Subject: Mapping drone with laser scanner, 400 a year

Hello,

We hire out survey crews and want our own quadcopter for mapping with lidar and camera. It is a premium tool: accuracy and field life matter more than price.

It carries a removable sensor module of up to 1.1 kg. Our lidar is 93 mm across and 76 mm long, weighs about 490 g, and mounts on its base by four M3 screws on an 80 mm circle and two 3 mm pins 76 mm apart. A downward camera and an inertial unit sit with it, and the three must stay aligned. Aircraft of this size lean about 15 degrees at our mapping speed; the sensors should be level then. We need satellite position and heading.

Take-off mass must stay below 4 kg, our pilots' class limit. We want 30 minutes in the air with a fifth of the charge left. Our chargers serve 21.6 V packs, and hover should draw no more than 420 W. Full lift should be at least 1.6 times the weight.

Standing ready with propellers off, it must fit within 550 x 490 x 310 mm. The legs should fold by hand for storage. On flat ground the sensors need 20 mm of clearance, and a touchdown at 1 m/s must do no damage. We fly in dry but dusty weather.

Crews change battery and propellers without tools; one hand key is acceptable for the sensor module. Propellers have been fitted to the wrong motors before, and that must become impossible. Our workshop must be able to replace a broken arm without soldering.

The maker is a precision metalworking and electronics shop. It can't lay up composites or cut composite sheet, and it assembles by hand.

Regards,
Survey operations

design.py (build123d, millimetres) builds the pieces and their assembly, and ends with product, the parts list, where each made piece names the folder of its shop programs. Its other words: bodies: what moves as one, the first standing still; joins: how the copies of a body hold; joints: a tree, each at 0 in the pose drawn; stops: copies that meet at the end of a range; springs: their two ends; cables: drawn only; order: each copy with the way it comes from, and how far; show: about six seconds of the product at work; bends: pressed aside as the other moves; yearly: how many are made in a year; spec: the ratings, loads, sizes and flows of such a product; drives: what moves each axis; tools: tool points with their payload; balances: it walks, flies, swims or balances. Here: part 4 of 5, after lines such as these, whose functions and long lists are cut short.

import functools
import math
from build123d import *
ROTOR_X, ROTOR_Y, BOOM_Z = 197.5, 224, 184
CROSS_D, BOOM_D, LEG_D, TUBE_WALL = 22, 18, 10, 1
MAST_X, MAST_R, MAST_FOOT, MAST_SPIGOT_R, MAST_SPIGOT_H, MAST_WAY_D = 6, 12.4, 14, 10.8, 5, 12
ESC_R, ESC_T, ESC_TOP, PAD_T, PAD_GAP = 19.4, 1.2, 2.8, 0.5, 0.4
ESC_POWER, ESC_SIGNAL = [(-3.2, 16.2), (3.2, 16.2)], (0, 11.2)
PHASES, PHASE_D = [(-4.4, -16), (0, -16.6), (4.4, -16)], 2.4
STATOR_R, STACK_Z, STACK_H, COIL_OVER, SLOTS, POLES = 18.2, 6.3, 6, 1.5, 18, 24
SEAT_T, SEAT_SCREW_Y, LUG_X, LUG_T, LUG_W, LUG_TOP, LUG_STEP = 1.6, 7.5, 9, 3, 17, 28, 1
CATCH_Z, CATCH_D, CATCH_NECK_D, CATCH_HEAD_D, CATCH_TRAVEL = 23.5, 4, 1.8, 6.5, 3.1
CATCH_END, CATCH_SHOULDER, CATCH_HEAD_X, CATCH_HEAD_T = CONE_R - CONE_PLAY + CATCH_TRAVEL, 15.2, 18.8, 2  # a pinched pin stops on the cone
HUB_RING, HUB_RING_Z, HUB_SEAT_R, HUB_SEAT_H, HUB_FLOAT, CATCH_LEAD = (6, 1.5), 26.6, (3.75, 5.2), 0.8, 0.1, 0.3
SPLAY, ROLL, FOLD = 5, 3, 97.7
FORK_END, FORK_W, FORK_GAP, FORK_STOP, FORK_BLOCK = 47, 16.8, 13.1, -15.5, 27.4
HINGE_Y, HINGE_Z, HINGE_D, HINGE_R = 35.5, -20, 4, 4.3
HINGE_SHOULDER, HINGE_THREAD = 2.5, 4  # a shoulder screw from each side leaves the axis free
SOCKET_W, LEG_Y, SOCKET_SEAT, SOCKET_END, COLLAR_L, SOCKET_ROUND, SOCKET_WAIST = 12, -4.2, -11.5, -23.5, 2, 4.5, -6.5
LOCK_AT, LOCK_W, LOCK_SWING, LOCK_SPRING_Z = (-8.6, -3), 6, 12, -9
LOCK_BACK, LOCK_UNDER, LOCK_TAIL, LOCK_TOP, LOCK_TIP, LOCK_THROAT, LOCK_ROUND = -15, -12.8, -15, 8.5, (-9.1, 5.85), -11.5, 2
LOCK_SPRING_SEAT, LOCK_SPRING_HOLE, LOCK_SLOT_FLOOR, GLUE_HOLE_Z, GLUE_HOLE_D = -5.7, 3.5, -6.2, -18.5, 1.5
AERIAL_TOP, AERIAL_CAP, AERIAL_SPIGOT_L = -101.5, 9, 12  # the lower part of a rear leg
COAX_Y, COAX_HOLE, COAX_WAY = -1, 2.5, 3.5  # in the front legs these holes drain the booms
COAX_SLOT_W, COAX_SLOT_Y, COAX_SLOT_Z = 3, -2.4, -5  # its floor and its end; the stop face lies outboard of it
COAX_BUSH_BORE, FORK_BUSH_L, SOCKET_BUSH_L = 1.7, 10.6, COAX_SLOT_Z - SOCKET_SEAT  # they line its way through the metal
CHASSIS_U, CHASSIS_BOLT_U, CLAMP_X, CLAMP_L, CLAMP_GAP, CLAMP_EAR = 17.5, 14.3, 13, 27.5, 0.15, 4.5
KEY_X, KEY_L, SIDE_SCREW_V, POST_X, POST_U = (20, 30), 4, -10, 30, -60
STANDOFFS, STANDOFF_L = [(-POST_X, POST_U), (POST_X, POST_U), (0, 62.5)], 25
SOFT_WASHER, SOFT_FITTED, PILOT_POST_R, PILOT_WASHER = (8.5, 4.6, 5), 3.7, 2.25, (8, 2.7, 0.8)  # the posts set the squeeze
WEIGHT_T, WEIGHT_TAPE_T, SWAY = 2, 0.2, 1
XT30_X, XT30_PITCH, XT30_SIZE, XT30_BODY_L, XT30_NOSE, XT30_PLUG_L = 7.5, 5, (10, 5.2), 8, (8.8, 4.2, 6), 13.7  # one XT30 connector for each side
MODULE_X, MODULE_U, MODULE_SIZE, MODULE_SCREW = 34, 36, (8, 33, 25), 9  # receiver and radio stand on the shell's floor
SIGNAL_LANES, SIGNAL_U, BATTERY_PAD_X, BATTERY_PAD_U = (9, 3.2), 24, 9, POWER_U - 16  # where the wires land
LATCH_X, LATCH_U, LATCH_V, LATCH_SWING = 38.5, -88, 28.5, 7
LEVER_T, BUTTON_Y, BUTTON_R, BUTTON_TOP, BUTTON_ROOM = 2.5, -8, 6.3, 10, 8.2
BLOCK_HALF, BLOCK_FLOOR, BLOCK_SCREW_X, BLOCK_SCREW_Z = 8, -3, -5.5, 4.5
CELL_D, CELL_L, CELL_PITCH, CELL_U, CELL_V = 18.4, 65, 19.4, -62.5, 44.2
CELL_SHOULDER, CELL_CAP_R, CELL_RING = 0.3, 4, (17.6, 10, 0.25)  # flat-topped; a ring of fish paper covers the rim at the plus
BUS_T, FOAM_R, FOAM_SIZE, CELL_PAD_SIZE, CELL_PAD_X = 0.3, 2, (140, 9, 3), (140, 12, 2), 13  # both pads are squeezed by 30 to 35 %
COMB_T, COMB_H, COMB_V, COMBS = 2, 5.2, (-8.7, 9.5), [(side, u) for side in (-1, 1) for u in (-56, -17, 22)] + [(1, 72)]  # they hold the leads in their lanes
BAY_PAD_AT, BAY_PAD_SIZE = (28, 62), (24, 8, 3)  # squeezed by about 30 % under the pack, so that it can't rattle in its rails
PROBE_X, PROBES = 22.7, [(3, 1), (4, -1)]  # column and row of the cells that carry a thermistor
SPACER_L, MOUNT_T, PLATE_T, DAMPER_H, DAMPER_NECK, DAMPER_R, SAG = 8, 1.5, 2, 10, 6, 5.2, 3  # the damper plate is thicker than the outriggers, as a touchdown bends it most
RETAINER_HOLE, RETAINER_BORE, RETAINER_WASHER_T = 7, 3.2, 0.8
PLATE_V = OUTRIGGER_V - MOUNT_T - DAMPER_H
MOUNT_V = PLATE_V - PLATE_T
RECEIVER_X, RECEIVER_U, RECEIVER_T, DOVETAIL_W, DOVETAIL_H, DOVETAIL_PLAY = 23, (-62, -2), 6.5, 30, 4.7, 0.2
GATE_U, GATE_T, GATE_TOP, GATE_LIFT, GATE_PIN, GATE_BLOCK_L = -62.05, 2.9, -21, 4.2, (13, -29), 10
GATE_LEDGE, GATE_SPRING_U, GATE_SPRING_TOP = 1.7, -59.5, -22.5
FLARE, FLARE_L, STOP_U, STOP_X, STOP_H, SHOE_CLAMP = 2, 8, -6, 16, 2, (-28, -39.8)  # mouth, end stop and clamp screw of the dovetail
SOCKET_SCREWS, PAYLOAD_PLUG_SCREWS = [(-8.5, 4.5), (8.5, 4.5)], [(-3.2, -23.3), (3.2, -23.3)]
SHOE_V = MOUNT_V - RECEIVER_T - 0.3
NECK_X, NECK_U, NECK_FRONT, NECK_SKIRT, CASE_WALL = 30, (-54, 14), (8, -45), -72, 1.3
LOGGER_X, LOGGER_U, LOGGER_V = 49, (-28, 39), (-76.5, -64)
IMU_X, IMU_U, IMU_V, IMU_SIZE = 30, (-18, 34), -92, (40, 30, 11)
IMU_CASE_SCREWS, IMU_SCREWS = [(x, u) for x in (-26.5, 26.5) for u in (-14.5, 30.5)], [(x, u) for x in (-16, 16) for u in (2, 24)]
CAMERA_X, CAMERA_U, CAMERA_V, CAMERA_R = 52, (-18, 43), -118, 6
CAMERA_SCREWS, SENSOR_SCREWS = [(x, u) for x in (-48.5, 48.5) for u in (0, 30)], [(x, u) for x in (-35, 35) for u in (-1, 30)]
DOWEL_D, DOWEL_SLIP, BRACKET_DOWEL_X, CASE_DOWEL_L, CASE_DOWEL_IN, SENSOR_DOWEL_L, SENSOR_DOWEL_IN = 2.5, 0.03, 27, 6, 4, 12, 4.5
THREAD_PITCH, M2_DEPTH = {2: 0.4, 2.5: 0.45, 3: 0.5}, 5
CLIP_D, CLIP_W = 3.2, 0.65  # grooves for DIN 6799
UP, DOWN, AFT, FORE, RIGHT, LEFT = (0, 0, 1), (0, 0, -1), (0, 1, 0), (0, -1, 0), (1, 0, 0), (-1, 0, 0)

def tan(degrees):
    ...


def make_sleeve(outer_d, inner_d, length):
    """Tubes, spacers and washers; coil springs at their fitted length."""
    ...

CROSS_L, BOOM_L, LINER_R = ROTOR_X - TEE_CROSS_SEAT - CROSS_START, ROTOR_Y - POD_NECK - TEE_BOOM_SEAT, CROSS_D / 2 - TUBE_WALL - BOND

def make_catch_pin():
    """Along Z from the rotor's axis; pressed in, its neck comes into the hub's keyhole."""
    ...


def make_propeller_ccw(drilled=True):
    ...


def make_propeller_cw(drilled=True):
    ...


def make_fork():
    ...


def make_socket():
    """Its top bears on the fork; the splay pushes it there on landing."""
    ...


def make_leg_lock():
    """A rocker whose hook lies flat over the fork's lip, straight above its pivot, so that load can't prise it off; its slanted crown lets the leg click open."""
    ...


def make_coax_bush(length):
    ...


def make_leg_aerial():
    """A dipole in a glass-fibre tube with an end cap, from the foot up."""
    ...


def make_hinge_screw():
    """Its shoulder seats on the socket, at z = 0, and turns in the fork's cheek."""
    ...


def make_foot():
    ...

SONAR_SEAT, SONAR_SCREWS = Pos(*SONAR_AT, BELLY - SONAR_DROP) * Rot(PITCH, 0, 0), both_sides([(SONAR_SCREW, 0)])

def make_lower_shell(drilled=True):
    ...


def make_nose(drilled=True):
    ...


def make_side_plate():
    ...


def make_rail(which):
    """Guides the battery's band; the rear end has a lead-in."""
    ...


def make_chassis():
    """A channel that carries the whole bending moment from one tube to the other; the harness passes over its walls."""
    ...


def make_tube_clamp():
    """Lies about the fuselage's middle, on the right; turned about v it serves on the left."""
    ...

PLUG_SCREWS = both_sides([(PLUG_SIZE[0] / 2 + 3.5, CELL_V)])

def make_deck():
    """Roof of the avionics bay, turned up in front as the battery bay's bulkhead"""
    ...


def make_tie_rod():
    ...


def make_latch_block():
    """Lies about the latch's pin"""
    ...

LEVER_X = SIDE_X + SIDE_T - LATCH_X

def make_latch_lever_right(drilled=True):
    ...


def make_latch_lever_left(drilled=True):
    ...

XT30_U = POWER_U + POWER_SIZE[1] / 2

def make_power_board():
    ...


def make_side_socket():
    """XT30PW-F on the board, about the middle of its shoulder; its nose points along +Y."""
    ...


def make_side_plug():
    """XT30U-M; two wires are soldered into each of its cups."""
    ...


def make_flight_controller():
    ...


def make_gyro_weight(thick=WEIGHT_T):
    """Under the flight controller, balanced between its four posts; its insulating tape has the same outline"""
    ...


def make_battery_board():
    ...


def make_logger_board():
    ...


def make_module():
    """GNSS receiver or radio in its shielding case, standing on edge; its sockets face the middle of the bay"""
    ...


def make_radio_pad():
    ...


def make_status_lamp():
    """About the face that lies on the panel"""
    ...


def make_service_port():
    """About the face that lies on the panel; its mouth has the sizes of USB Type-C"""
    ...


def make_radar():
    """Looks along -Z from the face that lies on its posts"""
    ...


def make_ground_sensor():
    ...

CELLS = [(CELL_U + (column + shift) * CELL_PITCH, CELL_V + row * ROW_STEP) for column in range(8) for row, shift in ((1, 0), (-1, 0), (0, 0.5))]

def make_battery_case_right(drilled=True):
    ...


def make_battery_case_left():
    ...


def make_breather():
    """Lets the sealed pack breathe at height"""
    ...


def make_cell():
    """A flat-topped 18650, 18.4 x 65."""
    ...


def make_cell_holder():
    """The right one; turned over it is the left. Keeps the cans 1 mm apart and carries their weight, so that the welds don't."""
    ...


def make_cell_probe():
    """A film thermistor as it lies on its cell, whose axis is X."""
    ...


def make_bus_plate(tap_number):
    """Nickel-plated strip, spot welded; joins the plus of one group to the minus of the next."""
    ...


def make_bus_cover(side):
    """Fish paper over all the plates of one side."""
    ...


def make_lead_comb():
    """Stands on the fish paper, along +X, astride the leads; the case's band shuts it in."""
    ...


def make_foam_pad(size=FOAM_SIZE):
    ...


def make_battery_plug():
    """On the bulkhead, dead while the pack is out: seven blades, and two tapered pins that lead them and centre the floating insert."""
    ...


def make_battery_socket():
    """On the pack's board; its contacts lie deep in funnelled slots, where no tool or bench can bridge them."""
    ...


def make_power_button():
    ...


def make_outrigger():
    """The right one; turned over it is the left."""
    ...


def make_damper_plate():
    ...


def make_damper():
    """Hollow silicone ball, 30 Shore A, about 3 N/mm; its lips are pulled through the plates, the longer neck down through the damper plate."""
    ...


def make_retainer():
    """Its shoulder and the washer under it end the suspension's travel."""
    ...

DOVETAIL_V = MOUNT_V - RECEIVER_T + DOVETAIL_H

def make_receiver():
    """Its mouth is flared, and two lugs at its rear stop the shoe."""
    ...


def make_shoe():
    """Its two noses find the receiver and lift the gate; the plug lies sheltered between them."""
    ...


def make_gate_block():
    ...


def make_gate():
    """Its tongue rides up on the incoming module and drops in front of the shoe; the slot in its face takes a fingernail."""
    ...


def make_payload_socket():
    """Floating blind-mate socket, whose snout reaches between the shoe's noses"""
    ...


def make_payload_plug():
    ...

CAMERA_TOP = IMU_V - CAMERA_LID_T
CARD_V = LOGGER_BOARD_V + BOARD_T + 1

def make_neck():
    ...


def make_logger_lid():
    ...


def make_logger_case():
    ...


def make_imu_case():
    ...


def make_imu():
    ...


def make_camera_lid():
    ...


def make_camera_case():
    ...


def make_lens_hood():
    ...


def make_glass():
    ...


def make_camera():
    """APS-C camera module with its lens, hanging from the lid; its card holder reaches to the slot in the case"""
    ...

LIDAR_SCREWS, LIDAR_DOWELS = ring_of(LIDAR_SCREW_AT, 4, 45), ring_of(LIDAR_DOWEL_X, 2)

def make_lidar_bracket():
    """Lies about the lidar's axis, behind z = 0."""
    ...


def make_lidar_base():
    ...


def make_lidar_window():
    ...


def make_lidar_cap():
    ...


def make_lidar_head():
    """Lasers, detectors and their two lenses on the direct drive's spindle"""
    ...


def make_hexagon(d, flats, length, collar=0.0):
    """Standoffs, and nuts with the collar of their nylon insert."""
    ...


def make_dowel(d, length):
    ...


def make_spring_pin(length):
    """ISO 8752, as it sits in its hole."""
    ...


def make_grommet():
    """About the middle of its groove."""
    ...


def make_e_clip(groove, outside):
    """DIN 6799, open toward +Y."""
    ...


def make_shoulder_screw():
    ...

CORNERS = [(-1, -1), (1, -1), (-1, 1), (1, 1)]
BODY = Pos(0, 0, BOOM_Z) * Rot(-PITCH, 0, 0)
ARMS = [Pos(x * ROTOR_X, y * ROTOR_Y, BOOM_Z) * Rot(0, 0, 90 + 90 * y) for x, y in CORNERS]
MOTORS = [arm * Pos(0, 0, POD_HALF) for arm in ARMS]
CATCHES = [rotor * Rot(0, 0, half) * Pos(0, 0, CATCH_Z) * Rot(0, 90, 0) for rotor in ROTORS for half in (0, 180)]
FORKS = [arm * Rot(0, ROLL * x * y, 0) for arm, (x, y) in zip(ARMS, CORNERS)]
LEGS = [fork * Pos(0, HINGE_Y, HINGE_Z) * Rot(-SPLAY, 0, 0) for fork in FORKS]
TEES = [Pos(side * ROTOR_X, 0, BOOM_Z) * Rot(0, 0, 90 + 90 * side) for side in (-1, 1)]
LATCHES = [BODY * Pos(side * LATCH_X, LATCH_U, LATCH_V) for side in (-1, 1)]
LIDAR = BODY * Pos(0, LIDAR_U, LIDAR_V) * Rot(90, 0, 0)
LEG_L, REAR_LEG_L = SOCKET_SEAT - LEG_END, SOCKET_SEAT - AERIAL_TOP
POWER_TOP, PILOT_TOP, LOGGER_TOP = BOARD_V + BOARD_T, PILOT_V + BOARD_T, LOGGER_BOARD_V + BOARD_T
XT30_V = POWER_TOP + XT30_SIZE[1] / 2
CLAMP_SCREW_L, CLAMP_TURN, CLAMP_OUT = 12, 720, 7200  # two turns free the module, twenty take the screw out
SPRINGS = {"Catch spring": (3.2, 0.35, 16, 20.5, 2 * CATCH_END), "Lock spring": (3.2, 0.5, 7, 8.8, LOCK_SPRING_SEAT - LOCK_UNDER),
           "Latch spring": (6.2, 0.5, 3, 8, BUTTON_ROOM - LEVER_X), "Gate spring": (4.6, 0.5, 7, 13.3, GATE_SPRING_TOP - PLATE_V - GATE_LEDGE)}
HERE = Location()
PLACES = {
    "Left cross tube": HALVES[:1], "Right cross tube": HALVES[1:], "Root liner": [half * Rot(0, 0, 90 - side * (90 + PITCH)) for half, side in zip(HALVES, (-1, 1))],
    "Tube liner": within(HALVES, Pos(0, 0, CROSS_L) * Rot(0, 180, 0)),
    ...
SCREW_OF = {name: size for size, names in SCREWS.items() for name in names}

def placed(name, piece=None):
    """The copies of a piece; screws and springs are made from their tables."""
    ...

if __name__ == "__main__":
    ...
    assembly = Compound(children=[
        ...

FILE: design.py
        *placed("Catch pin", make_catch_pin()),  # Catch pin
        *placed("Catch clip", make_e_clip(CLIP_D, 7)),  # Catch clip
        *placed("Catch spring"),  # Catch spring
        *placed("Anticlockwise propeller", make_propeller_ccw()),  # Anticlockwise propeller
        *placed("Clockwise propeller", make_propeller_cw()),  # Clockwise propeller
        *placed("Front fork", make_fork()),  # Front fork
        *placed("Rear fork", make_fork()),  # Rear fork
        *placed("Front socket", make_socket()),  # Front socket
        *placed("Rear socket", make_socket()),  # Rear socket
        *placed("Front leg lock", make_leg_lock()),  # Front leg lock
        *placed("Rear leg lock", make_leg_lock()),  # Rear leg lock
        *placed("Lock pin", make_spring_pin(SOCKET_W)),  # Lock pin
        *placed("Lock spring"),  # Lock spring
        *placed("Leg tube", make_sleeve(LEG_D, LEG_D - 2 * TUBE_WALL, LEG_L)),  # Leg tube
        *placed("Rear leg tube", make_sleeve(LEG_D, LEG_D - 2 * TUBE_WALL, REAR_LEG_L)),  # Rear leg tube
        *placed("Leg aerial", make_leg_aerial()),  # Leg aerial
        *placed("Fork bush", make_coax_bush(FORK_BUSH_L)),  # Fork bush
        *placed("Socket bush", make_coax_bush(SOCKET_BUSH_L)),  # Socket bush
        *placed("Foot", make_foot()),  # Foot
        *placed("Hinge screw", make_hinge_screw()),  # Hinge screw
        *placed("Hinge washer", make_sleeve(8, 4.3, 0.5)),  # Hinge washer
        *placed("Wave washer", make_sleeve(8, 4.3, 0.5)),  # Wave washer
        *placed("Lower shell", make_lower_shell()),  # Lower shell
        *placed("Nose", make_nose()),  # Nose
        *placed("Chassis", make_chassis()),  # Chassis
        *placed("Deck", make_deck()),  # Deck
        *placed("Tube clamp", make_tube_clamp()),  # Tube clamp
        *placed("Clamp screw"),  # Clamp screw
        *placed("Key pin", make_dowel(DOWEL_D, KEY_L)),  # Key pin
        *placed("Side plate", make_side_plate()),  # Side plate
        *placed("Top rail", make_rail("Top")),  # Top rail
        *placed("Mid rail", make_rail("Mid")),  # Mid rail
        *placed("Rail screw"),  # Rail screw
        *placed("Side screw"),  # Side screw
        *placed("Tie rod", make_tie_rod()),  # Tie rod
        *placed("Standoff", make_hexagon(3, 5.5, STANDOFF_L)),  # Standoff
        *placed("Deck screw"),  # Deck screw
        *placed("Nose screw"),  # Nose screw
        *placed("Power board", make_power_board()),  # Power board
        *placed("Side socket", make_side_socket()),  # Side socket
        *placed("Side plug", make_side_plug()),  # Side plug
        *placed("Flight controller", make_flight_controller()),  # Flight controller
        *placed("Weight tape", make_gyro_weight(WEIGHT_TAPE_T)),  # Weight tape
        *placed("Gyro weight", make_gyro_weight()),  # Gyro weight
        *placed("Soft washer", make_sleeve(*SOFT_WASHER)),  # Soft washer
        *placed("Controller washer", make_sleeve(*PILOT_WASHER)),  # Controller washer
        *placed("Board screw"),  # Board screw
        *placed("Controller screw"),  # Controller screw
        *placed("GNSS receiver", make_module()),  # GNSS receiver
        *placed("Radio", make_module()),  # Radio
        *placed("Module screw"),  # Module screw
        *placed("Radio pad", make_radio_pad()),  # Radio pad
        *placed("Status lamp", make_status_lamp()),  # Status lamp
        *placed("Service port", make_service_port()),  # Service port
        *placed("Radar", make_radar()),  # Radar
        *placed("Radar screw"),  # Radar screw
        *placed("Ground sensor", make_ground_sensor()),  # Ground sensor
        *placed("Sensor screw"),  # Sensor screw
        *placed("Bay pad", make_foam_pad(BAY_PAD_SIZE)),  # Bay pad
        *placed("Battery plug", make_battery_plug()),  # Battery plug
        *placed("Bulkhead screw"),  # Bulkhead screw
        *placed("Latch block", make_latch_block()),  # Latch block
        *placed("Left latch lever", make_latch_lever_left()),  # Left latch lever
        *placed("Right latch lever", make_latch_lever_right()),  # Right latch lever
        *placed("Latch pin", make_spring_pin(2 * BLOCK_HALF)),  # Latch pin
        *placed("Latch screw"),  # Latch screw
        *placed("Latch spring"),  # Latch spring
        *placed("Left battery case", make_battery_case_left()),  # Left battery case
        *placed("Right battery case", make_battery_case_right()),  # Right battery case

        *placed("Cell", make_cell()),  # Cell
        *placed("Cell ring", make_sleeve(*CELL_RING)),  # Cell ring
        *placed("Cell holder", make_cell_holder()),  # Cell holder
        *placed("Cell probe", make_cell_probe()),  # Cell probe
        *placed("Bus plate A", make_bus_plate(0)),  # Bus plate A
        *placed("Bus plate B", make_bus_plate(1)),  # Bus plate B
        *placed("Bus plate C", make_bus_plate(2)),  # Bus plate C
        *placed("Bus plate D", make_bus_plate(3)),  # Bus plate D
        *placed("Bus plate E", make_bus_plate(4)),  # Bus plate E
        *placed("Bus plate F", make_bus_plate(5)),  # Bus plate F
        *placed("Bus plate G", make_bus_plate(6)),  # Bus plate G
        *placed("Left bus cover", make_bus_cover(-1)),  # Left bus cover
        *placed("Right bus cover", make_bus_cover(1)),  # Right bus cover
        *placed("Lead comb", make_lead_comb()),  # Lead comb
        *placed("Foam pad", make_foam_pad()),  # Foam pad
        *placed("Cell pad", make_foam_pad(CELL_PAD_SIZE)),  # Cell pad
        *placed("Battery board", make_battery_board()),  # Battery board
        *placed("Battery socket", make_battery_socket()),  # Battery socket
        *placed("Power button", make_power_button()),  # Power button
        *placed("Breather", make_breather()),  # Breather
        *placed("Battery screw"),  # Battery screw
        *placed("Outrigger", make_outrigger()),  # Outrigger
        *placed("Outrigger spacer", make_sleeve(6, 3.2, SPACER_L)),  # Outrigger spacer
        *placed("Outrigger screw"),  # Outrigger screw
        *placed("Damper", make_damper()),  # Damper
        *placed("Damper plate", make_damper_plate()),  # Damper plate
        *placed("Retainer", make_retainer()),  # Retainer
        *placed("Retainer nut", make_hexagon(3, 5.5, 2.4, 1.6)),  # Retainer nut
        *placed("Retainer washer", make_sleeve(9, 3.2, RETAINER_WASHER_T)),  # Retainer washer
        *placed("Retainer screw"),  # Retainer screw
        *placed("Receiver", make_receiver()),  # Receiver
        *placed("Receiver screw"),  # Receiver screw
        *placed("Gate block", make_gate_block()),  # Gate block
        *placed("Gate block screw"),  # Gate block screw
        *placed("Gate", make_gate()),  # Gate
        *placed("Gate screw", make_shoulder_screw()),  # Gate screw
        *placed("Gate spring"),  # Gate spring
        *placed("Payload socket", make_payload_socket()),  # Payload socket
        *placed("Payload socket screw"),  # Payload socket screw
        *placed("Dovetail screw"),  # Dovetail screw
        *placed("Shoe", make_shoe()),  # Shoe
        *placed("Payload plug", make_payload_plug()),  # Payload plug
        *placed("Payload plug screw"),  # Payload plug screw
        *placed("Neck", make_neck()),  # Neck
        *placed("Logger lid", make_logger_lid()),  # Logger lid
        *placed("Logger case", make_logger_case()),  # Logger case
        *placed("IMU case", make_imu_case()),  # IMU case
        *placed("Case dowel", make_dowel(DOWEL_D, CASE_DOWEL_L)),  # Case dowel
        *placed("Sensor dowel", make_dowel(DOWEL_D, SENSOR_DOWEL_L)),  # Sensor dowel
        *placed("Inertial unit", make_imu()),  # Inertial unit
        *placed("Camera lid", make_camera_lid()),  # Camera lid
        *placed("Camera case", make_camera_case()),  # Camera case
        *placed("Camera", make_camera()),  # Camera
        *placed("Shoe screw"),  # Shoe screw
        *placed("Neck screw"),  # Neck screw
        *placed("Logger lid screw"),  # Logger lid screw
        *placed("Logger board", make_logger_board()),  # Logger board
        *placed("Logger board screw"),  # Logger board screw
        *placed("IMU case screw"),  # IMU case screw
        *placed("IMU screw"),  # IMU screw
        *placed("Camera screw"),  # Camera screw
        *placed("Grommet", make_grommet()),  # Grommet
        *placed("Lens hood", make_lens_hood()),  # Lens hood
        *placed("Hood glass", make_glass()),  # Hood glass
        *placed("Hood screw"),  # Hood screw
        *placed("Lidar bracket", make_lidar_bracket()),  # Lidar bracket
        *placed("Lidar base", make_lidar_base()),  # Lidar base
        *placed("Lidar window", make_lidar_window()),  # Lidar window
        *placed("Lidar cap", make_lidar_cap()),  # Lidar cap
        *placed("Lidar head", make_lidar_head()),  # Lidar head
        *placed("Lidar screw"),  # Lidar screw
        *placed("Lidar dowel", make_dowel(3, 6)),  # Lidar dowel
        *placed("Bracket dowel", make_dowel(DOWEL_D, CASE_DOWEL_L)),  # Bracket dowel
        *placed("Bracket screw"),  # Bracket screw
        *placed("Bracket bolt"),  # Bracket bolt
        *placed("Bracket spacer", make_sleeve(6, 3.2, CAMERA_U[0] - LOGGER_U[0])),  # Bracket spacer
    ])


# ================================================================ The product
RED, GREY, DARK, SILVER, BLACK = "#a04a4e anodised", "#55565a anodised", "#3a3a3d anodised", "#a9abae anodised", "#151517 anodised"
SHELL_GREY, SOOT, LEG_GREY, STEEL = "#505154 plastic", "#28282a plastic", "#707175 paint", "stainless steel"
AL6061, AL7075, AL5052 = "aluminium 6061-T6", "aluminium 7075-T6", "aluminium 5052-H32"
PC_ABS, NYLON, ACETAL, DC01, SPRING_WIRE = "PC-ABS V0", "PA6-GF30", "acetal (POM)", "steel DC01", "stainless steel 304"
MOTOR_KIT = "frameless outrunner motor kit 3606, 380 KV, 25 V 14 A, wound stator and magnet ring"
BEARING, LIDAR_UNIT = "shielded ball bearing 694ZZ 4 x 11 x 4", "32-channel spinning lidar with its drive motor, 9 to 36 V 10 W, IP67"
BATTERY_CONNECTOR, PAYLOAD_CONNECTOR = "floating blade battery connector with guide pins, 7 ways, 30 A a blade", "floating blind-mate connector, 12 ways, 3 A"


def spot(place, x=0, y=0, z=0):
    return [round(c, 3) for c in (place * Pos(x, y, z)).position]


def aim(place, way=UP):
    return [round(c, 5) for c in (place * Pos(*way)).position - place.position]


def every(*names):
    return [f"{name}-{k + 1}" for name in names for k in range(len(PLACES[name]))]


def share(name, part, parts):
    """The copies that belong to one of several like groups."""
    copies = every(name)
    return copies[part * len(copies) // parts:(part + 1) * len(copies) // parts]


def of_arm(i, *names):
    return [copy for name in names for copy in (share(name, i, 4) if name in PLACES else [f"{'Front' if i < 2 else 'Rear'} {name}-{i % 2 + 1}"])]


def of_side(k, *names):
    return [copy for name in names for copy in share(name, k, 2)]


def place_of(copy):
    name, number = copy.rsplit("-", 1)
    return PLACES[name][int(number) - 1]


def made(folder, material, finish, **more):
    return {"folder": folder, "material": material, "finish": finish, **more}


def bought(name, material, finish, grams, **more):
    return {"bought": name, "material": material, "finish": finish, "grams": grams, **more}


def tapped(d, points, z, depth):
    return [{"male": False, "d": d, "pitch": THREAD_PITCH[d], "from": [x, y, z], "to": [x, y, z + depth]} for x, y in points]


def carbon(d, length, finish="#4c4d51 paint", drilled=""):
    grams = round(math.pi * (d - TUBE_WALL) * TUBE_WALL * length * 1.55e-3, 1)
    return bought(f"roll-wrapped carbon tube {d} x {d - 2 * TUBE_WALL}, {length:.0f} long{drilled}", "carbon fibre", finish, grams)


PROPELLERS = ["Anticlockwise propeller-1", "Clockwise propeller-1", "Clockwise propeller-2", "Anticlockwise propeller-2"]
CONES, LEG_TUBES = ["Hub cone-1", "Clockwise hub cone-1", "Clockwise hub cone-2", "Hub cone-2"], ["Leg tube-1", "Leg tube-2", "Rear leg tube-1", "Rear leg tube-2"]
CROSS_TUBES, LEVERS = ["Left cross tube-1", "Right cross tube-1"], ["Left latch lever-1", "Right latch lever-1"]
AERIALS, FORK_BUSHES, SOCKET_BUSHES = ([[], [], [f"{name}-1"], [f"{name}-2"]] for name in ("Leg aerial", "Fork bush", "Socket bush"))
BUS_PLATES, BUS_COVERS = [f"Bus plate {letter}" for letter in "ABCDEFG"], ["Left bus cover", "Right bus cover"]
SIDE_COMBS = [[f"Lead comb-{k + 1}" for k, (at, _) in enumerate(COMBS) if at == side] for side in (-1, 1)]
MODULE_THREADS = tapped(2, [(0, -MODULE_SCREW), (0, MODULE_SCREW)], 0, 5)

pieces = {
    **{f"{side} cross tube": carbon(CROSS_D, CROSS_L, drilled=f", cross-drilled {side.lower()} hand") for side in ("Left", "Right")},
    "Root liner": made("root_liner", AL7075, BLACK),
    "Boom": carbon(BOOM_D, BOOM_L, drilled=", cross-drilled"), "Leg tube": carbon(LEG_D, LEG_L, LEG_GREY), "Rear leg tube": carbon(LEG_D, REAR_LEG_L, LEG_GREY),
    **{name: bought(f"nylon tube 2.4 x {COAX_BUSH_BORE}, cut to {length}", "PA6", "black plastic", 0.04) for name, length in (("Fork bush", FORK_BUSH_L), ("Socket bush", SOCKET_BUSH_L))},
    "Leg aerial": bought("2.4 GHz dipole aerial in a glass-fibre tube 10 x 61, 50 ohm, with 1.13 coax", "glass fibre", LEG_GREY, 5),
    "Tube liner": made("tube_liner", AL6061, BLACK), "Boom stud": bought("grooved pin 1.6 x 3, round head, steel, ISO 8746", "mild steel", "zinc steel", 0.076),
    "Tee": made("tee", AL6061, GREY), "Antenna sleeve": made("antenna_sleeve", "ASA", "#606165 plastic"),
    "Antenna stalk": made("antenna_stalk", "ASA", "#606165 plastic"), "Radome": made("radome", "ASA", "#606165 plastic"),
    "Helix antenna": bought("active helical GNSS antenna 19 x 48, 3.3 V", "PC", "green plastic", 12),
    "Patch antenna": bought("active GNSS patch antenna 43 x 6 with I2C compass, 3.3 V", "ceramic", "beige paint", 18),
    "Front pod": made("pod", AL6061, RED), "Rear pod": made("pod", AL6061, GREY), "Pod cover": made("pod_cover", PC_ABS, "#343436 plastic"),
    "Speed controller": made("speed_controller", "FR4", "green"), "Thermal pad": bought("self-adhesive thermal gap pad, 16 round x 0.5, 3 W/mK", "acrylic rubber", "#8a8fa0 rubber", 0.3),
    "Lead sleeve": bought("PTFE sleeving 1.7 x 2.3, cut to 10", "PTFE", "white plastic", 0.04),
    "Motor base": made("motor_base", AL6061, BLACK), "Bell": made("bell", AL7075, SILVER), "Motor shaft": made("motor_shaft", "stainless steel 420", STEEL),
    "Stator": bought(MOTOR_KIT, "electrical steel", "dark grey paint", 19), "Winding": bought(MOTOR_KIT, "copper", "copper", 16),
    "Magnet ring": bought(MOTOR_KIT, "steel and NdFeB", "#9a9c9f paint", 16),
    "Bearing outer ring": bought(BEARING, "bearing steel", STEEL, 1.3), "Bearing inner ring": bought(BEARING, "bearing steel", STEEL, 0.4),
    "Shaft shim": bought("shim ring 4 x 6 x 0.3, steel", "steel", STEEL, 0.04),
    "Shaft clip": {"bought": "DIN6799 3.2", "flexible": True}, "Catch clip": {"bought": "DIN6799 3.2", "flexible": True},
    "Catch seat": made("catch_seat", AL7075, RED), "Catch pin": made("catch_pin", AL7075, "#85868a anodised"),
    "Hub cone": made("hub_cone", AL6061, SILVER), "Clockwise hub cone": made("hub_cone_cw", AL6061, GREY), "Hub ring": {"bought": f"ORING {HUB_RING[0]}x{HUB_RING[1]}", "material": "rubber EPDM"},
    "Anticlockwise propeller": made("propeller_ccw", NYLON, SOOT), "Clockwise propeller": made("propeller_cw", NYLON, SOOT),
    **{f"{end} {name}": made(name.replace(" ", "_"), AL7075, finish) for end, finish in (("Front", RED), ("Rear", GREY)) for name in ("fork", "socket", "leg lock")},
    "Hinge screw": bought("low-head shoulder screw 4 x 2.5, M3 x 4, stainless, with locking patch", "stainless steel", STEEL, 0.7,
                          threads=[{"male": True, "d": 3, "pitch": 0.5, "from": [0, 0, 0], "to": [0, 0, -HINGE_THREAD]}]),
    "Foot": made("foot", "TPU", "#58595c rubber"),
    **{name: bought(f"slotted spring pin ISO 8752 2 x {length}, heavy duty, stainless", "stainless spring steel", STEEL, 0.015 * length)
       for name, length in (("Lock pin", SOCKET_W), ("Latch pin", 2 * BLOCK_HALF))},
    **{name: {"bought": f"ISO2338 {DOWEL_D}x{length}"} for name, length in (("Key pin", KEY_L), ("Case dowel", CASE_DOWEL_L), ("Bracket dowel", CASE_DOWEL_L), ("Sensor dowel", SENSOR_DOWEL_L))},
    "Lidar dowel": {"bought": "ISO2338 3x6"},
    "Hinge washer": bought("nylon washer 4.3 x 8 x 0.5", "PA6", "white plastic", 0.02), "Retainer nut": {"bought": "ISO10511 M3"},
    "Wave washer": bought("wave spring washer DIN 137 A4, 4.3 x 8 x 0.5, 1.2 high when free", "spring steel", "blackened steel", 0.14),

    "Lower shell": made("lower_shell", PC_ABS, SHELL_GREY), "Nose": made("nose", PC_ABS, SHELL_GREY),
    "Chassis": made("chassis", AL7075, DARK), "Tube clamp": made("tube_clamp", AL6061, DARK), "Deck": made("deck", AL5052, DARK),
    "Side plate": made("side_plate", AL6061, DARK), "Top rail": made("top_rail", ACETAL, "black plastic"), "Mid rail": made("mid_rail", ACETAL, "black plastic"),
    "Tie rod": made("tie_rod", AL6061, DARK), "Latch block": made("latch_block", AL6061, DARK),
    "Left latch lever": made("latch_lever_left", NYLON, "#8e3a3c plastic"), "Right latch lever": made("latch_lever_right", NYLON, "#8e3a3c plastic"),
    "Standoff": bought("hexagon standoff M3 x 25, female-female, 5.5 across flats, aluminium", "aluminium", "aluminium", 1.3, threads=tapped(3, [(0, 0)], 0, STANDOFF_L)),
    "Power board": made("power_board", "FR4", "green"), "Flight controller": made("flight_controller", "FR4", "green"),
    "Side socket": bought("XT30PW-F board connector, 30 A peak", "PA6 and gilt brass", "yellow plastic", 1.1), "Side plug": bought("XT30U-M cable connector, 30 A peak", "PA6 and gilt brass", "yellow plastic", 0.9),
    "Soft washer": bought("microcellular polyurethane foam washer 4.6 x 8.5 x 5, modulus 0.05 MPa", "foam", "black foam", 0.05),
    "Controller washer": bought("large washer ISO7093 M2.5, 8 x 0.8, stainless", "stainless steel", STEEL, 0.28),
    "Gyro weight": made("gyro_weight", DC01, "zinc steel"), "Weight tape": bought("double-sided insulating tape 0.2, trimmed", "PET", "white plastic", 0.3),
    "Radio pad": bought("self-adhesive thermal gap pad, 7 x 32 x 0.7, 3 W/mK", "acrylic rubber", "#8a8fa0 rubber", 0.4),
    "Status lamp": bought("sealed panel lamp 12 mm with addressable RGB LED and buzzer, 5 V 0.5 W, with lead", "PC", "white plastic", 2),
    "Service port": bought("sealed panel-mount USB-C socket 12 mm, 5 V, with lead", "PA6 and gilt brass", "black plastic", 2),
    "GNSS receiver": bought("two-antenna RTK GNSS receiver module, 5 V 0.8 W", "aluminium and FR4", "aluminium", 12, threads=MODULE_THREADS),
    "Radio": bought("2.4 GHz data-link radio module with two aerial sockets, 5 V 3 W", "aluminium and FR4", "aluminium", 14, threads=MODULE_THREADS),
    "Radar": bought("24 GHz obstacle radar module, 5 V 1 W", "FR4", "black plastic", 9),
    "Ground sensor": bought("ultrasonic and optical-flow ground sensor, 5 V 0.5 W", "ABS", "#48494c plastic", 12, threads=tapped(2, SONAR_SCREWS, 0, -5)),
    "Bay pad": made("bay_pad", "foam", "black foam"),
    "Battery plug": bought(BATTERY_CONNECTOR + ", plug", "PA6 and gilt copper", "black plastic", 8, threads=tapped(2, [(x, 0) for x, _ in PLUG_SCREWS], 0, 5)),

    "Left battery case": made("battery_case_left", PC_ABS, "#333336 plastic"), "Right battery case": made("battery_case_right", PC_ABS, "#333336 plastic"),
    "Cell": bought("lithium-ion cell 18650, flat top, 3.6 V 3.5 Ah, 13 A peak, plated steel can for tab welding", DC01, "#2f7d5b paint", 47),
    **{name: made(name.lower().replace(" ", "_"), DC01, "nickel") for name in BUS_PLATES},
    "Foam pad": made("foam_pad", "foam", "black foam"), "Cell pad": made("cell_pad", "foam", "black foam"), "Battery board": made("battery_board", "FR4", "green"),
    "Battery socket": bought(BATTERY_CONNECTOR + ", socket", "PA6 and gilt copper", "black plastic", 7),
    "Cell holder": made("cell_holder", PC_ABS, "black plastic"), "Cell ring": bought("self-adhesive fish-paper insulating ring for 18650 cells, 17.6 x 10 x 0.25", "card", "green paint", 0.05),
    **{f"{side} bus cover": made(f"bus_cover_{side.lower()}", "card", "card") for side in ("Left", "Right")}, "Lead comb": made("lead_comb", "PC V0", "black plastic"),
    "Breather": bought("self-adhesive ePTFE vent membrane, 8 round, IP67", "polyester", "white plastic", 0.02),
    "Cell probe": bought("self-adhesive film thermistor 10k NTC, with leads", "polyimide", "#c8842a plastic", 0.1),
    "Power button": bought("sealed push button 7 mm, momentary, 24 V 0.1 A, with red and green LED ring, 2 mA", "PA6", "black plastic", 1),

    "Outrigger": made("outrigger", AL7075, BLACK), "Damper plate": made("damper_plate", AL7075, DARK), "Damper": made("damper", "silicone", "#5a5b5f rubber"),
    "Outrigger spacer": bought("aluminium round spacer M3 x 8, plain, outside 6", "aluminium", BLACK, 0.45),
    "Bracket spacer": bought("aluminium round spacer M3 x 10, plain, outside 6", "aluminium", BLACK, 0.55),
    "Retainer": made("retainer", AL6061, GREY), "Retainer washer": bought("large or penny washer ISO7093 M3, 9 x 0.8, stainless", "stainless steel", STEEL, 0.35),
    "Receiver": made("receiver", AL6061, DARK), "Gate block": made("gate_block", AL6061, BLACK), "Gate": made("gate", AL7075, GREY),
    "Gate screw": bought("shoulder screw 3 x 3, M2, stainless", "stainless steel", "blackened steel", 0.5, threads=[{"male": True, "d": 2, "pitch": 0.4, "from": [0, 0, 0], "to": [0, 0, -4]}]),
    "Payload socket": bought(PAYLOAD_CONNECTOR + ", socket", "PA6 and gilt brass", "black plastic", 3, threads=tapped(2, SOCKET_SCREWS, MOUNT_V, -5)),
    "Payload plug": bought(PAYLOAD_CONNECTOR + ", plug", "PA6 and gilt brass", "black plastic", 2, threads=tapped(2, PAYLOAD_PLUG_SCREWS, SHOE_V, 3.5)),

    "Shoe": made("shoe", AL6061, GREY), "Neck": made("neck", AL6061, "#6c6d71 anodised"), "Logger lid": made("logger_lid", AL6061, DARK), "Logger case": made("logger_case", AL6061, DARK),
    "Logger board": made("logger_board", "FR4", "green"), "IMU case": made("imu_case", AL6061, BLACK),
    "Inertial unit": bought("tactical-grade inertial unit, 5 V 1.5 W, 400 Hz", "aluminium", "gold anodised", 30, threads=tapped(2.5, IMU_SCREWS, IMU_V + CASE_WALL, 6)),
    "Camera lid": made("camera_lid", AL6061, DARK), "Camera case": made("camera_case", AL6061, DARK), "Lens hood": made("lens_hood", AL6061, DARK),
    "Camera": bought("24 MP APS-C camera module with 16 mm lens and microSD slot, 12 V 4 W", "magnesium and glass", "black plastic", 170, threads=tapped(2, SENSOR_SCREWS, CAMERA_TOP, -5)),
    "Grommet": bought("rubber grommet for a 6 mm hole, 6 x 4, 1.5 mm panel", "rubber", "black rubber", 0.23, flexible=True),
    "Hood glass": bought("coated optical window 57.8 x 1.5", "glass", "#26282c glass", 10),
    "Lidar bracket": made("lidar_bracket", AL6061, "#6c6d71 anodised"),
    "Lidar base": bought(LIDAR_UNIT, "aluminium", "#b4b5b8 paint", 190, threads=tapped(3, LIDAR_SCREWS, 0, 7)),
    "Lidar window": bought(LIDAR_UNIT, "PC", "#050506 plastic", 26), "Lidar cap": bought(LIDAR_UNIT, "aluminium", "#e6e8ec paint", 34),
    "Lidar head": bought(LIDAR_UNIT, "aluminium and glass", "black anodised", 240),
    **{name: made(name.lower().replace(" ", "_"), SPRING_WIRE, STEEL) for name in SPRINGS},
    **{name: {"bought": f"{kind} {'' if kind == 'TAPPING' else 'M'}{d}x{length}", "finish": STEEL if name in ("Tee bolt", "Fork screw") else "blackened steel"} for name, (kind, d, length) in SCREW_OF.items()},
}

bodies = {
    "frame": ["Chassis-1"],
    **{f"rotor {i + 1}": [PROPELLERS[i], CONES[i], *of_arm(i, "Motor shaft", "Bell", "Magnet ring", "Bearing inner ring", "Shaft shim", "Shaft clip", "Catch seat", "Seat screw", "Catch spring", "Hub ring")] for i in range(4)},
    **{f"catch {k + 1}": [f"Catch pin-{k + 1}", f"Catch clip-{k + 1}"] for k in range(8)},
    **{f"leg {i + 1}": [LEG_TUBES[i], *of_arm(i, "socket", "Hinge screw", "Lock pin", "Lock spring", "Foot"), *AERIALS[i], *SOCKET_BUSHES[i]] for i in range(4)},
    **{f"lock {i + 1}": of_arm(i, "leg lock") for i in range(4)},
    **{f"latch {k + 1}": [LEVERS[k]] for k in range(2)},
    "battery": every("Left battery case", "Right battery case", "Cell", "Cell ring", "Cell holder", "Cell probe", *BUS_PLATES, *BUS_COVERS, "Lead comb", "Foam pad", "Cell pad",
                     "Battery board", "Battery socket", "Power button", "Breather", "Battery screw"),
    "mount": every("Damper plate", "Receiver", "Receiver screw", "Gate block", "Gate block screw", "Gate screw", "Gate spring", "Payload socket", "Payload socket screw"),
    "gate": ["Gate-1"], "clamp": ["Dovetail screw-1"],
    "module": every("Shoe", "Payload plug", "Neck", "Logger lid", "Logger case", "IMU case", "Inertial unit", "Camera lid", "Camera case", "Camera", "Shoe screw", "Neck screw",
                    "Logger lid screw", "Logger board", "Logger board screw", "IMU case screw", "IMU screw", "Camera screw", "Lens hood", "Hood glass", "Hood screw", "Lidar bracket",
                    "Lidar base", "Lidar window", "Lidar cap", "Lidar screw", "Lidar dowel", "Bracket screw", "Bracket bolt", "Bracket spacer", "Grommet",
                    "Payload plug screw", "Case dowel", "Sensor dowel", "Bracket dowel"),
    "lidar head": ["Lidar head-1"],
}

joins, joints, stops, springs = [], [], [], []
for i in range(4):
    n = i + 1
    joins += [[*of_arm(i, a, b), how] for a, b, how in (
        ("Boom", "fork", "glue"), ("Boom", "pod", "glue"), ("Lock pin", "socket", "press"),
        ("Stator", "Motor base", "glue"), ("Magnet ring", "Bell", "glue"), ("Motor shaft", "Bell", "press"), ("Shaft clip", "Motor shaft", "snap"),
        ("Thermal pad", "pod", "glue"))]
    joins += [[LEG_TUBES[i], *of_arm(i, "socket"), "glue"], *([aerial, LEG_TUBES[i], "glue"] for aerial in AERIALS[i]), [f"Foot-{n}", *(AERIALS[i] or [LEG_TUBES[i]]), "press"],
              [CONES[i], f"Motor shaft-{n}", "glue"], [f"Hub ring-{n}", CONES[i], "snap"],
              *([bush, *of_arm(i, seat), "glue"] for bushes, seat in ((FORK_BUSHES, "fork"), (SOCKET_BUSHES, "socket")) for bush in bushes[i])]
    joins += [[f"Boom-{n}", f"Tee-{i % 2 + 1}", "glue"], *([ring, f"Motor base-{n}", "press"] for ring in of_arm(i, "Bearing outer ring")),
              *([ring, f"Motor shaft-{n}", "press"] for ring in of_arm(i, "Bearing inner ring"))]  # the inner rings are a push fit between the bell's nose and the clip
    joints += [
        {"name": f"rotor {n}", "type": "hinge", "on": "frame", "moves": f"rotor {n}", "at": spot(MOTORS[i]), "axis": [0, 0, 1]},
        {"name": f"leg {n}", "type": "hinge", "on": "frame", "moves": f"leg {n}", "at": spot(LEGS[i]), "axis": aim(LEGS[i], RIGHT), "range": [0, FOLD],
         "after": {f"lock {n}": LOCK_SWING}, "lifted": True, "holds_by": of_arm(i, "Wave washer", "socket")},
        {"name": f"lock {n}", "type": "hinge", "on": f"leg {n}", "moves": f"lock {n}", "at": spot(LEGS[i], 0, *LOCK_AT), "axis": aim(LEGS[i], RIGHT), "range": [0, LOCK_SWING]}]
    stops += [{"joint": f"leg {n}", "at": 0, "between": of_arm(i, "socket", "fork")}, {"joint": f"leg {n}", "at": FOLD, "between": [f"Foot-{n}", f"Tee-{i % 2 + 1}"]},
              *({"joint": f"lock {n}", "at": end, "between": of_arm(i, "leg lock", "socket")} for end in (0, LOCK_SWING))]
    springs += [{"copy": f"Lock spring-{n}", "from": [f"leg {n}", spot(LEGS[i], 0, LOCK_SPRING_SEAT, LOCK_SPRING_Z)], "to": [f"lock {n}", spot(LEGS[i], 0, LOCK_UNDER, LOCK_SPRING_Z)]},
                {"copy": f"Catch spring-{n}", "from": [f"catch {2 * n}", spot(CATCHES[2 * i + 1], z=CATCH_END)], "to": [f"catch {2 * n - 1}", spot(CATCHES[2 * i], z=CATCH_END)]}]
for k, catch in enumerate(CATCHES):
    n = k + 1
    joins += [[f"Catch clip-{n}", f"Catch pin-{n}", "snap"]]
    joints += [{"name": f"catch {n}", "type": "slide", "on": f"rotor {k // 2 + 1}", "moves": f"catch {n}", "at": spot(catch, z=LUG_X), "axis": aim(catch, DOWN), "range": [0, CATCH_TRAVEL]}]
    stops += [{"joint": f"catch {n}", "at": 0, "between": [f"Catch clip-{n}", f"Catch seat-{k // 2 + 1}"]}, {"joint": f"catch {n}", "at": CATCH_TRAVEL, "between": [f"Catch pin-{n}", CONES[k // 2]]}]
for k, side in enumerate((-1, 1)):
    n = k + 1
    joins += [*([pin, "Chassis-1", "press"] for pin in of_side(k, "Key pin")), [f"Tube clamp-{n}", CROSS_TUBES[k], "clamp"], [*of_side(k, "Latch pin", "Latch block"), "press"], [f"Lidar dowel-{n}", "Lidar bracket-1", "press"],
              [f"Tee-{n}", CROSS_TUBES[k], "glue"], [f"Root liner-{n}", CROSS_TUBES[k], "glue"], [f"Tube liner-{n}", CROSS_TUBES[k], "glue"],
              *([stud, f"Tee-{n}", "press"] for stud in of_side(k, "Boom stud")), [f"Side socket-{n}", "Power board-1", "solder"], [f"Side plug-{n}", f"Side socket-{n}", "press"],
              [f"Bracket dowel-{n}", "Lidar bracket-1", "press"], *([f"{name} dowel-{n}", "IMU case-1", "press"] for name in ("Case", "Sensor"))]
    joints += [{"name": f"latch {n}", "type": "hinge", "on": "frame", "moves": f"latch {n}", "at": spot(LATCHES[k]), "axis": aim(BODY, (0, 0, -side)), "range": [0, LATCH_SWING]}]
    stops += [{"joint": f"latch {n}", "at": end, "between": [LEVERS[k], f"Side plate-{n}"]} for end in (0, LATCH_SWING)]
    springs += [{"copy": f"Latch spring-{n}", "from": ["frame", spot(LATCHES[k], side * LEVER_X, BUTTON_Y)], "to": [f"latch {n}", spot(LATCHES[k], side * BUTTON_ROOM, BUTTON_Y)]}]
joins += [["Antenna sleeve-1", "Tee-1", "glue"], ["Helix antenna-1", "Tee-1", "glue"], ["Antenna stalk-1", "Tee-2", "glue"], ["Patch antenna-1", "Antenna stalk-1", "glue"],
          ["Battery socket-1", "Battery board-1", "solder"], ["Power button-1", "Right battery case-1", "glue"], ["Hood glass-1", "Lens hood-1", "glue"],
          *([pad, "Deck-1", "glue"] for pad in every("Bay pad")), ["Radio pad-1", "Radio-1", "glue"], *([unit, "Lower shell-1", "glue"] for unit in every("Status lamp", "Service port")),
          ["Weight tape-1", "Flight controller-1", "glue"], ["Gyro weight-1", "Weight tape-1", "glue"],
          *([f"Cell-{k + 1}", f"{BUS_PLATES[k // 4 + end]}-1", "weld"] for k in range(len(CELLS)) for end in (0, 1)),
          *([f"Cell-{n}", holder, "glue"] for n in (1, 2, 22, 23) for holder in every("Cell holder")), *([ring, cell, "glue"] for ring, cell in zip(every("Cell ring"), every("Cell"))),
          *([probe, f"Cell-{3 * column + (row < 0) + 1}", "glue"] for probe, (column, row) in zip(every("Cell probe"), PROBES)),
          *([pad, case, "glue"] for k, case in enumerate(every("Left battery case", "Right battery case")) for pad in of_side(k, "Foam pad", "Cell pad")),
          *([f"{BUS_COVERS[k % 2]}-1", plate, "glue"] for k, plate in enumerate(every(*BUS_PLATES))),
          *([copy, cover, "glue"] for k, cover in enumerate(every(*BUS_COVERS)) for copy in of_side(k, "Foam pad") + SIDE_COMBS[k]),
          ["Left battery case-1", "Right battery case-1", "glue"], ["Breather-1", "Right battery case-1", "glue"],
          *(["Battery socket-1", case, "glue"] for case in every("Left battery case", "Right battery case")),  # the seam's bead of sealant goes on round the socket
          ["Grommet-1", "Camera lid-1", "snap"], ["Grommet-2", "Logger case-1", "snap"],
          *([damper, f"Outrigger-{k + 1}", "snap"] for k in range(2) for damper in of_side(k, "Damper"))]  # their lower necks are snapped into the damper plate too
joints += [
    {"name": "battery", "type": "slide", "on": "frame", "moves": "battery", "at": spot(BODY, 0, 0, CELL_V), "axis": aim(BODY, AFT), "range": [0, 170], "comes_out": True,
     "after": {"latch 1": LATCH_SWING, "latch 2": LATCH_SWING}, "holds_by": ["Bay pad-2", "Right battery case-1"]},  # latched when home, braked by the pads on its way
    # The dampers also give 1 mm sideways and let the plate tilt
    {"name": "suspension", "type": "slide", "on": "frame", "moves": "mount", "at": spot(BODY, 0, -40, PLATE_V), "axis": aim(BODY), "range": [-SAG, SAG], "holds_by": ["Damper-1", "Damper plate-1"]},
    {"name": "gate", "type": "slide", "on": "mount", "moves": "gate", "at": spot(BODY, 0, GATE_U, GATE_PIN[1]), "axis": aim(BODY), "range": [0, GATE_LIFT]},
    {"name": "clamp", "type": "screw", "on": "mount", "moves": "clamp", "at": spot(BODY, RECEIVER_X, *SHOE_CLAMP), "axis": aim(BODY, RIGHT), "pitch": THREAD_PITCH[3], "range": [0, CLAMP_OUT], "comes_out": True},
    {"name": "module", "type": "slide", "on": "mount", "moves": "module", "at": spot(BODY, 0, -32, DOVETAIL_V), "axis": aim(BODY, FORE), "range": [0, 70], "comes_out": True,
     "after": {"clamp": CLAMP_TURN, "gate": GATE_LIFT}, "holds_by": ["Gate-1", "Shoe-1"]},
    {"name": "lidar", "type": "hinge", "on": "module", "moves": "lidar head", "at": spot(LIDAR), "axis": aim(LIDAR)}]
stops += [{"joint": "battery", "at": 0, "between": ["Right battery case-1", "Deck-1"]}, {"joint": "module", "at": 0, "between": ["Shoe-1", "Receiver-1"]},
          {"joint": "clamp", "at": 0, "between": ["Dovetail screw-1", "Shoe-1"]},
          {"joint": "suspension", "at": -SAG, "between": ["Damper plate-1", "Retainer washer-1"]}, {"joint": "suspension", "at": SAG, "between": ["Damper plate-1", "Retainer-1"]},
          {"joint": "gate", "at": 0, "between": ["Gate-1", "Damper plate-1"]}, {"joint": "gate", "at": GATE_LIFT, "between": ["Gate-1", "Gate screw-1"]}]
springs += [{"copy": "Gate spring-1", "from": ["mount", spot(BODY, 0, GATE_SPRING_U, GATE_SPRING_TOP)], "to": ["gate", spot(BODY, 0, GATE_SPRING_U, PLATE_V + GATE_LEDGE)]}]


# ---------------------------------------------------------------- Order of assembly
def put(copies, frame=None, way=UP, travel=40, **more):
    copies = [copies] if isinstance(copies, str) else copies
    return {"put": copies, **({"from": aim(frame, way), "travel": travel} if frame is not None else {}), **more}


def drive_in(copies, travel=35, way=UP):
    """Screws, nuts, pins and clips go in along their own axes; those that point the same way share a step."""
    ways = {}
    for copy in copies:
        ways.setdefault(tuple(round(c, 4) + 0.0 for c in aim(place_of(copy), way)), []).append(copy)
    return [{"put": together, "from": list(direction), "travel": travel} for direction, together in ways.items()]


def group(name, *steps):
    return {"group": name, "steps": list(steps)}

def arm_groups(i):
    n, arm, leg = i + 1, ARMS[i], LEGS[i]
    lower, upper = ([f"Bearing {ring} ring-{2 * i + k}" for ring in ("outer", "inner")] for k in (1, 2))
    return [
        group(f"rotor {n}", put(of_arm(i, "Bell")), put(of_arm(i, "Motor shaft"), arm, DOWN), put(of_arm(i, "Magnet ring"), arm, DOWN)),
        # A tube anvil reaches the upper inner ring through the empty lower seat; the lower bearing follows, under a flat punch on both of its rings
        group(f"motor {n}", put(of_arm(i, "Motor base")), put(upper, arm), put(of_arm(i, "Stator", "Winding"), arm), put(f"@rotor {n}", arm), put(lower, arm, DOWN),
              put(of_arm(i, "Shaft shim"), arm, DOWN), *drive_in(of_arm(i, "Shaft clip"), 25, FORE),
              put(of_arm(i, "Catch seat"), arm), *drive_in(of_arm(i, "Seat screw")), put(CONES[i], arm), put(of_arm(i, "Hub ring"), arm),
              *drive_in(of_arm(i, "Catch spring")), *drive_in(of_arm(i, "Catch pin")), put(of_arm(i, "Catch clip"), arm)),
        group(f"pod {n}", put(of_arm(i, "pod")), put(f"@motor {n}", arm), *drive_in(of_arm(i, "Motor screw")), put(of_arm(i, "Lead sleeve", "Thermal pad"), arm, DOWN),
              put(of_arm(i, "Speed controller"), arm, DOWN), put(of_arm(i, "Pod cover"), arm, DOWN), *drive_in(of_arm(i, "Cover screw"))),
        group(f"leg {n}", put(of_arm(i, "socket")), put(of_arm(i, "Lock spring"), leg, FORE), put(of_arm(i, "leg lock"), leg, FORE), *drive_in(of_arm(i, "Lock pin")),
              *(put(copy, leg, DOWN) for copy in (*SOCKET_BUSHES[i], LEG_TUBES[i], *AERIALS[i], f"Foot-{n}")))]


def side_group(k):
    """The pods come with their leads on, which are drawn through boom, tee and tube as these go together; the XT30 plug is soldered on last."""
    steps = [put(f"Tee-{k + 1}")]
    for i in (k, k + 2):
        steps += [put(of_arm(i, "Boom"), ARMS[i], FORE), put(of_arm(i, "fork"), ARMS[i], FORE), put(f"@pod {i + 1}", ARMS[i], FORE), *drive_in(of_arm(i, "Fork screw")),
                  *(put(bush, FORKS[i], DOWN) for bush in FORK_BUSHES[i]), put(f"@leg {i + 1}", FORKS[i], FORE, 80),
                  put(of_arm(i, "Hinge washer", "Wave washer"), FORKS[i], DOWN), *drive_in(of_arm(i, "Hinge screw"))]
    steps += [*drive_in(of_side(k, "Boom stud")), put(f"@half {k + 1}", TEES[k], RIGHT), *drive_in(of_side(k, "Tee bolt"))]
    if k:
        steps += [put("Antenna stalk-1", HERE), put("Patch antenna-1", HERE), put("Radome-1", HERE), *drive_in(every("Radome screw"), 12)]
    else:
        steps += [put("Helix antenna-1", HERE), put("Antenna sleeve-1", HERE, UP, 70)]
    return group(f"side {k + 1}", *steps)


SIDES = (LEFT, RIGHT)
order = [
    *(group(f"half {k + 1}", put(CROSS_TUBES[k]), put(f"Root liner-{k + 1}", HERE, SIDES[1 - k]), put(f"Tube liner-{k + 1}", HERE, SIDES[k])) for k in range(2)),
    *(step for i in range(4) for step in arm_groups(i)), side_group(0), side_group(1),
    group("chassis", put("Chassis-1"), *drive_in(every("Key pin"))), group("power board", put("Power board-1"), put(every("Side socket"), BODY)),
    group("flight controller", put("Flight controller-1"), put("Weight tape-1", BODY, DOWN), put("Gyro weight-1", BODY, DOWN)),
    *(group(f"plate {k + 1}", put(f"Side plate-{k + 1}"), put(of_side(k, "Top rail", "Mid rail"), BODY, SIDES[1 - k]), *drive_in(of_side(k, "Rail screw"))) for k in range(2)),
    group("deck", put("Deck-1"), put(every("Bay pad"), BODY), put(every("Latch block"), BODY, FORE), *drive_in(every("Bulkhead screw")[2:])),
    group("nose", put("Nose-1"), put("Radar-1", BODY, AFT), *drive_in(every("Radar screw"))),
    group("mount", put("Damper plate-1"), put(every("Receiver"), BODY, DOWN), *drive_in(every("Receiver screw")), put("Payload socket-1", BODY, DOWN), *drive_in(every("Payload socket screw")),
          put("Gate-1", BODY), put("Gate spring-1", BODY), put("Gate block-1", BODY), *drive_in(every("Gate block screw")), *drive_in(every("Gate screw"))),
    group("cells", put("Cell holder-1"), put(every("Cell"), BODY, RIGHT, 80), put("Cell holder-2", BODY, RIGHT), *drive_in(every("Cell probe", "Cell ring")),
          *(put(every(*BUS_PLATES[k::2]), BODY, SIDES[k]) for k in range(2)), *(put(every(BUS_COVERS[k]), BODY, SIDES[k]) for k in range(2)),
          *(put(of_side(k, "Foam pad") + SIDE_COMBS[k], BODY, SIDES[k]) for k in range(2))),
    group("battery board", put("Battery board-1"), put("Battery socket-1", BODY, FORE)),
    *(group(f"case {k + 1}", put(case), put(of_side(k, "Cell pad"), BODY, SIDES[1 - k])) for k, case in enumerate(every("Left battery case", "Right battery case"))),
    group("battery", put("@case 2"), put("Power button-1", BODY, AFT), put("Breather-1", path=[aim(BODY, (0, -5, 0)), aim(BODY, (-30, 0, 0))]), put("@cells", BODY, LEFT, 80), put("@battery board", BODY, LEFT, 80),
          put("@case 1", BODY, LEFT, 50), *drive_in(every("Battery screw"), 60)),
    group("lidar", put("Lidar bracket-1"), *drive_in(every("Lidar dowel", "Bracket dowel")), put(every("Lidar base", "Lidar window", "Lidar cap", "Lidar head"), LIDAR), *drive_in(every("Lidar screw"))),
    group("IMU case", put("IMU case-1"), *drive_in(every("Case dowel", "Sensor dowel"))),
    group("sensors", put("Camera lid-1"), put("Grommet-1", BODY), put("@IMU case", BODY), put("Inertial unit-1", BODY), *drive_in(every("IMU screw")), put("Camera-1", BODY, DOWN), *drive_in(every("Camera screw")[:4])),
    group("neck", put("Neck-1"), put("Shoe-1", BODY), *drive_in(every("Shoe screw")), put("Payload plug-1", BODY), *drive_in(every("Payload plug screw")),
          put("Logger lid-1", BODY, DOWN), *drive_in(every("Neck screw"))),
    group("module", put("Camera case-1"), put("Lens hood-1", BODY, DOWN), *drive_in(every("Hood screw")), put("Hood glass-1", BODY, DOWN), put("@sensors", BODY, UP, 60),
          *drive_in(every("Camera screw")[4:]), put("Logger case-1", BODY), *drive_in(every("IMU case screw")), put("Grommet-2", BODY),
          put("Logger board-1", turn={"at": spot(BODY, 0, LOGGER_U[1] - CASE_WALL / 2, CARD_V), "axis": [-1, 0, 0], "angle": 12}, path=[aim(BODY, (0, -4.5, 1)), aim(BODY, (0, 0, 30))]),  # rear edge first
          *drive_in(every("Logger board screw")),
          put(every("Bracket spacer"), BODY, FORE), put("@lidar", BODY, FORE), *drive_in(every("Bracket screw", "Bracket bolt"), 100), put("@neck", BODY), *drive_in(every("Logger lid screw"))),

    put("Lower shell-1"), put("Ground sensor-1", HERE, DOWN), *drive_in(every("Sensor screw")), put(share("Soft washer", 0, 2), BODY), put(["@power board", "@flight controller"], BODY),
    put(share("Soft washer", 1, 2), BODY), put(every("Controller washer"), BODY), *drive_in(every("Board screw", "Controller screw")), *drive_in(every("Status lamp", "Service port")),
    put(every("GNSS receiver", "Radio"), BODY), *drive_in(every("Module screw")), put("Radio pad-1", BODY),
    put(["@chassis", *every("Standoff")], BODY), *drive_in(every("Deck screw")[3:]),
    put(every("Outrigger spacer"), BODY, DOWN), put(every("Retainer nut"), BODY, DOWN), put(every("Outrigger"), BODY, DOWN), *drive_in(every("Outrigger screw")),
    put(every("Retainer"), BODY, DOWN), put(every("Damper"), BODY, DOWN), put("@mount", BODY, DOWN), put(every("Retainer washer"), BODY, DOWN), *drive_in(every("Retainer screw")),
    # The finished sides are laid on their keys and plugged in while the bay is open, and come off the same way; no lead ends on the deck's underside
    *(put(f"@side {k + 1}", BODY) for k in range(2)), put(every("Tube clamp"), BODY), *drive_in(every("Clamp screw")),
    put(every("Side plug"), path=[aim(BODY, (0, XT30_NOSE[2] + 1, 0)), aim(BODY, (0, 0, 40))]),
    put("Tie rod-1", BODY), put("@deck", BODY), *drive_in(every("Deck screw")[:3]), put("Battery plug-1", BODY, FORE), *drive_in(every("Bulkhead screw")[:2]),
    *(put(f"@plate {k + 1}", path=[aim(BODY, (side * 6, 0, 0)), aim(BODY, (0, 0, 100))]) for k, side in enumerate((-1, 1))), *drive_in(every("Side screw", "Latch screw")),
    put("@battery", BODY, AFT, 190), *drive_in(every("Latch spring")), *(put(LEVERS[k], BODY, SIDES[k]) for k in range(2)), *drive_in(every("Latch pin"), 50),
    put("@nose", BODY, FORE), *drive_in(every("Nose screw")),
    put("@module", BODY, FORE, 130, aside={"Gate-1": aim(BODY, (0, 0, GATE_LIFT))}), *drive_in(every("Dovetail screw")),
    *(put(PROPELLERS[i], HERE, aside={copy: aim(CATCHES[2 * i + k], (0, 0, -CATCH_TRAVEL)) for k in range(2) for copy in bodies[f"catch {2 * i + k + 1}"]}) for i in range(4)),
]


# ---------------------------------------------------------------- Harness
def cable(d, colour, body, corners, end_body=None):
    """A cable through corners that are rounded to 3.2 diameters or more; its last corner and its end may ride on another body."""
    points = [Vector(corner) for corner in corners]
    ways = [(b - a).normalized() for a, b in zip(points, points[1:])]
    through = [(points[0], ways[0])]
    for point, before, after in zip(points[1:], ways, ways[1:]):
        setback = max(3.2 * d * tan(before.get_angle(after) / 2), 1.5)
        through += [(point - before * setback, before), (point + after * setback, after)]
    through.append((points[-1], ways[-1]))
    owners = [body] * (len(through) - 3) + [end_body or body] * 3
    return {"d": d, "finish": f"{colour} rubber", "through": [[owner, [round(c, 2) for c in point], [round(c, 4) for c in way]] for owner, (point, way) in zip(owners, through)]}


def in_body(*corners):
    return [spot(BODY, *corner) for corner in corners]


def through_tube(side, x, lane, tee_x, tee_lane):
    """From the bay at x into a cross tube, in a lane (u, v), and on to a corner in its tee, in a lane (y, z)."""
    y, z = tee_lane
    return [*in_body((x, *lane), (side * 45, *lane)), [side * 140, y, BOOM_Z + z], [side * tee_x, y, BOOM_Z + z]]


# Each side's leads lie together in a braided sleeve; no fastener crosses their way.
SH_TOP, GH_TOP, SUR_TOP, PLUG_TOP, MAST_AT = 6.3, 7.3, 3.9, 3, ROTOR_X - MAST_X  # where the wires leave mated JST plugs
MODULE_FACE, MODULE_V, LEAD_V = MODULE_X - MODULE_SIZE[0] / 2, 7, 3.4
cables = []
for i, (side, end) in enumerate(CORNERS):
    arm, rear = ARMS[i], end > 0
    for colour, pole, z, (x, y) in zip(("red", "black"), (1, -1), (3, -3), ESC_POWER):
        cup = side * XT30_X + pole * XT30_PITCH / 2
        lane = (-2.3 if pole == side else 0.2, 4.7 if rear else 2.4)
        cables += [cable(2.2, colour, "frame", [*in_body((cup, XT30_U + XT30_PLUG_L, XT30_V), (cup, XT30_U + XT30_PLUG_L + 4, XT30_V), (cup, -CHASSIS_U - 2, lane[1])),
                                               *through_tube(side, cup, lane, spot(arm, x)[0] * side, (end * 4.5, z)),
                                               spot(arm, x, 120, z), spot(arm, x, 60, 0.5), spot(arm, x, y, 0.5)])]
    x, lane = side * SIGNAL_LANES[rear], (3 if rear else 5.5, 3.6)
    cables += [cable(1.6, "white", "frame", [*in_body((x, SIGNAL_U, PILOT_TOP + SH_TOP), (x, SIGNAL_U, lane[1] + 0.6)), *through_tube(side, x, lane, ROTOR_X, (end * 2, -5.3)),
                                             spot(arm, 0, 120, -5.3), spot(arm, 0, 60, -0.5), spot(arm, 0, ESC_SIGNAL[1], 0.8)])]
    cables += [cable(1.6, "black", "frame", [spot(arm, x, y, ESC_TOP), spot(MOTORS[i], x, y, STACK_Z - COIL_OVER)]) for x, y in PHASES]
    if rear:
        x, lane, drop = 6 + side, (5.2, 5.9), HINGE_Y + COAX_Y
        cables += [cable(1.13, "grey", "frame", [*in_body((MODULE_FACE, 25 - 2 * side, MODULE_V), (x, 25 - 2 * side, MODULE_V)), *through_tube(side, x, lane, ROTOR_X, (5.5, 0)),
                                                 spot(arm, 1.5, 120, 0), spot(arm, 1.5, 60, -2.6), spot(arm, 0, drop, -2.6),
                                                 spot(FORKS[i], 0, drop, FORK_STOP + 1.5), spot(LEGS[i], 0, COAX_Y, COAX_SLOT_Z - 1.5), spot(LEGS[i], 0, LEG_Y, AERIAL_TOP + AERIAL_SPIGOT_L)], f"leg {i + 1}")]
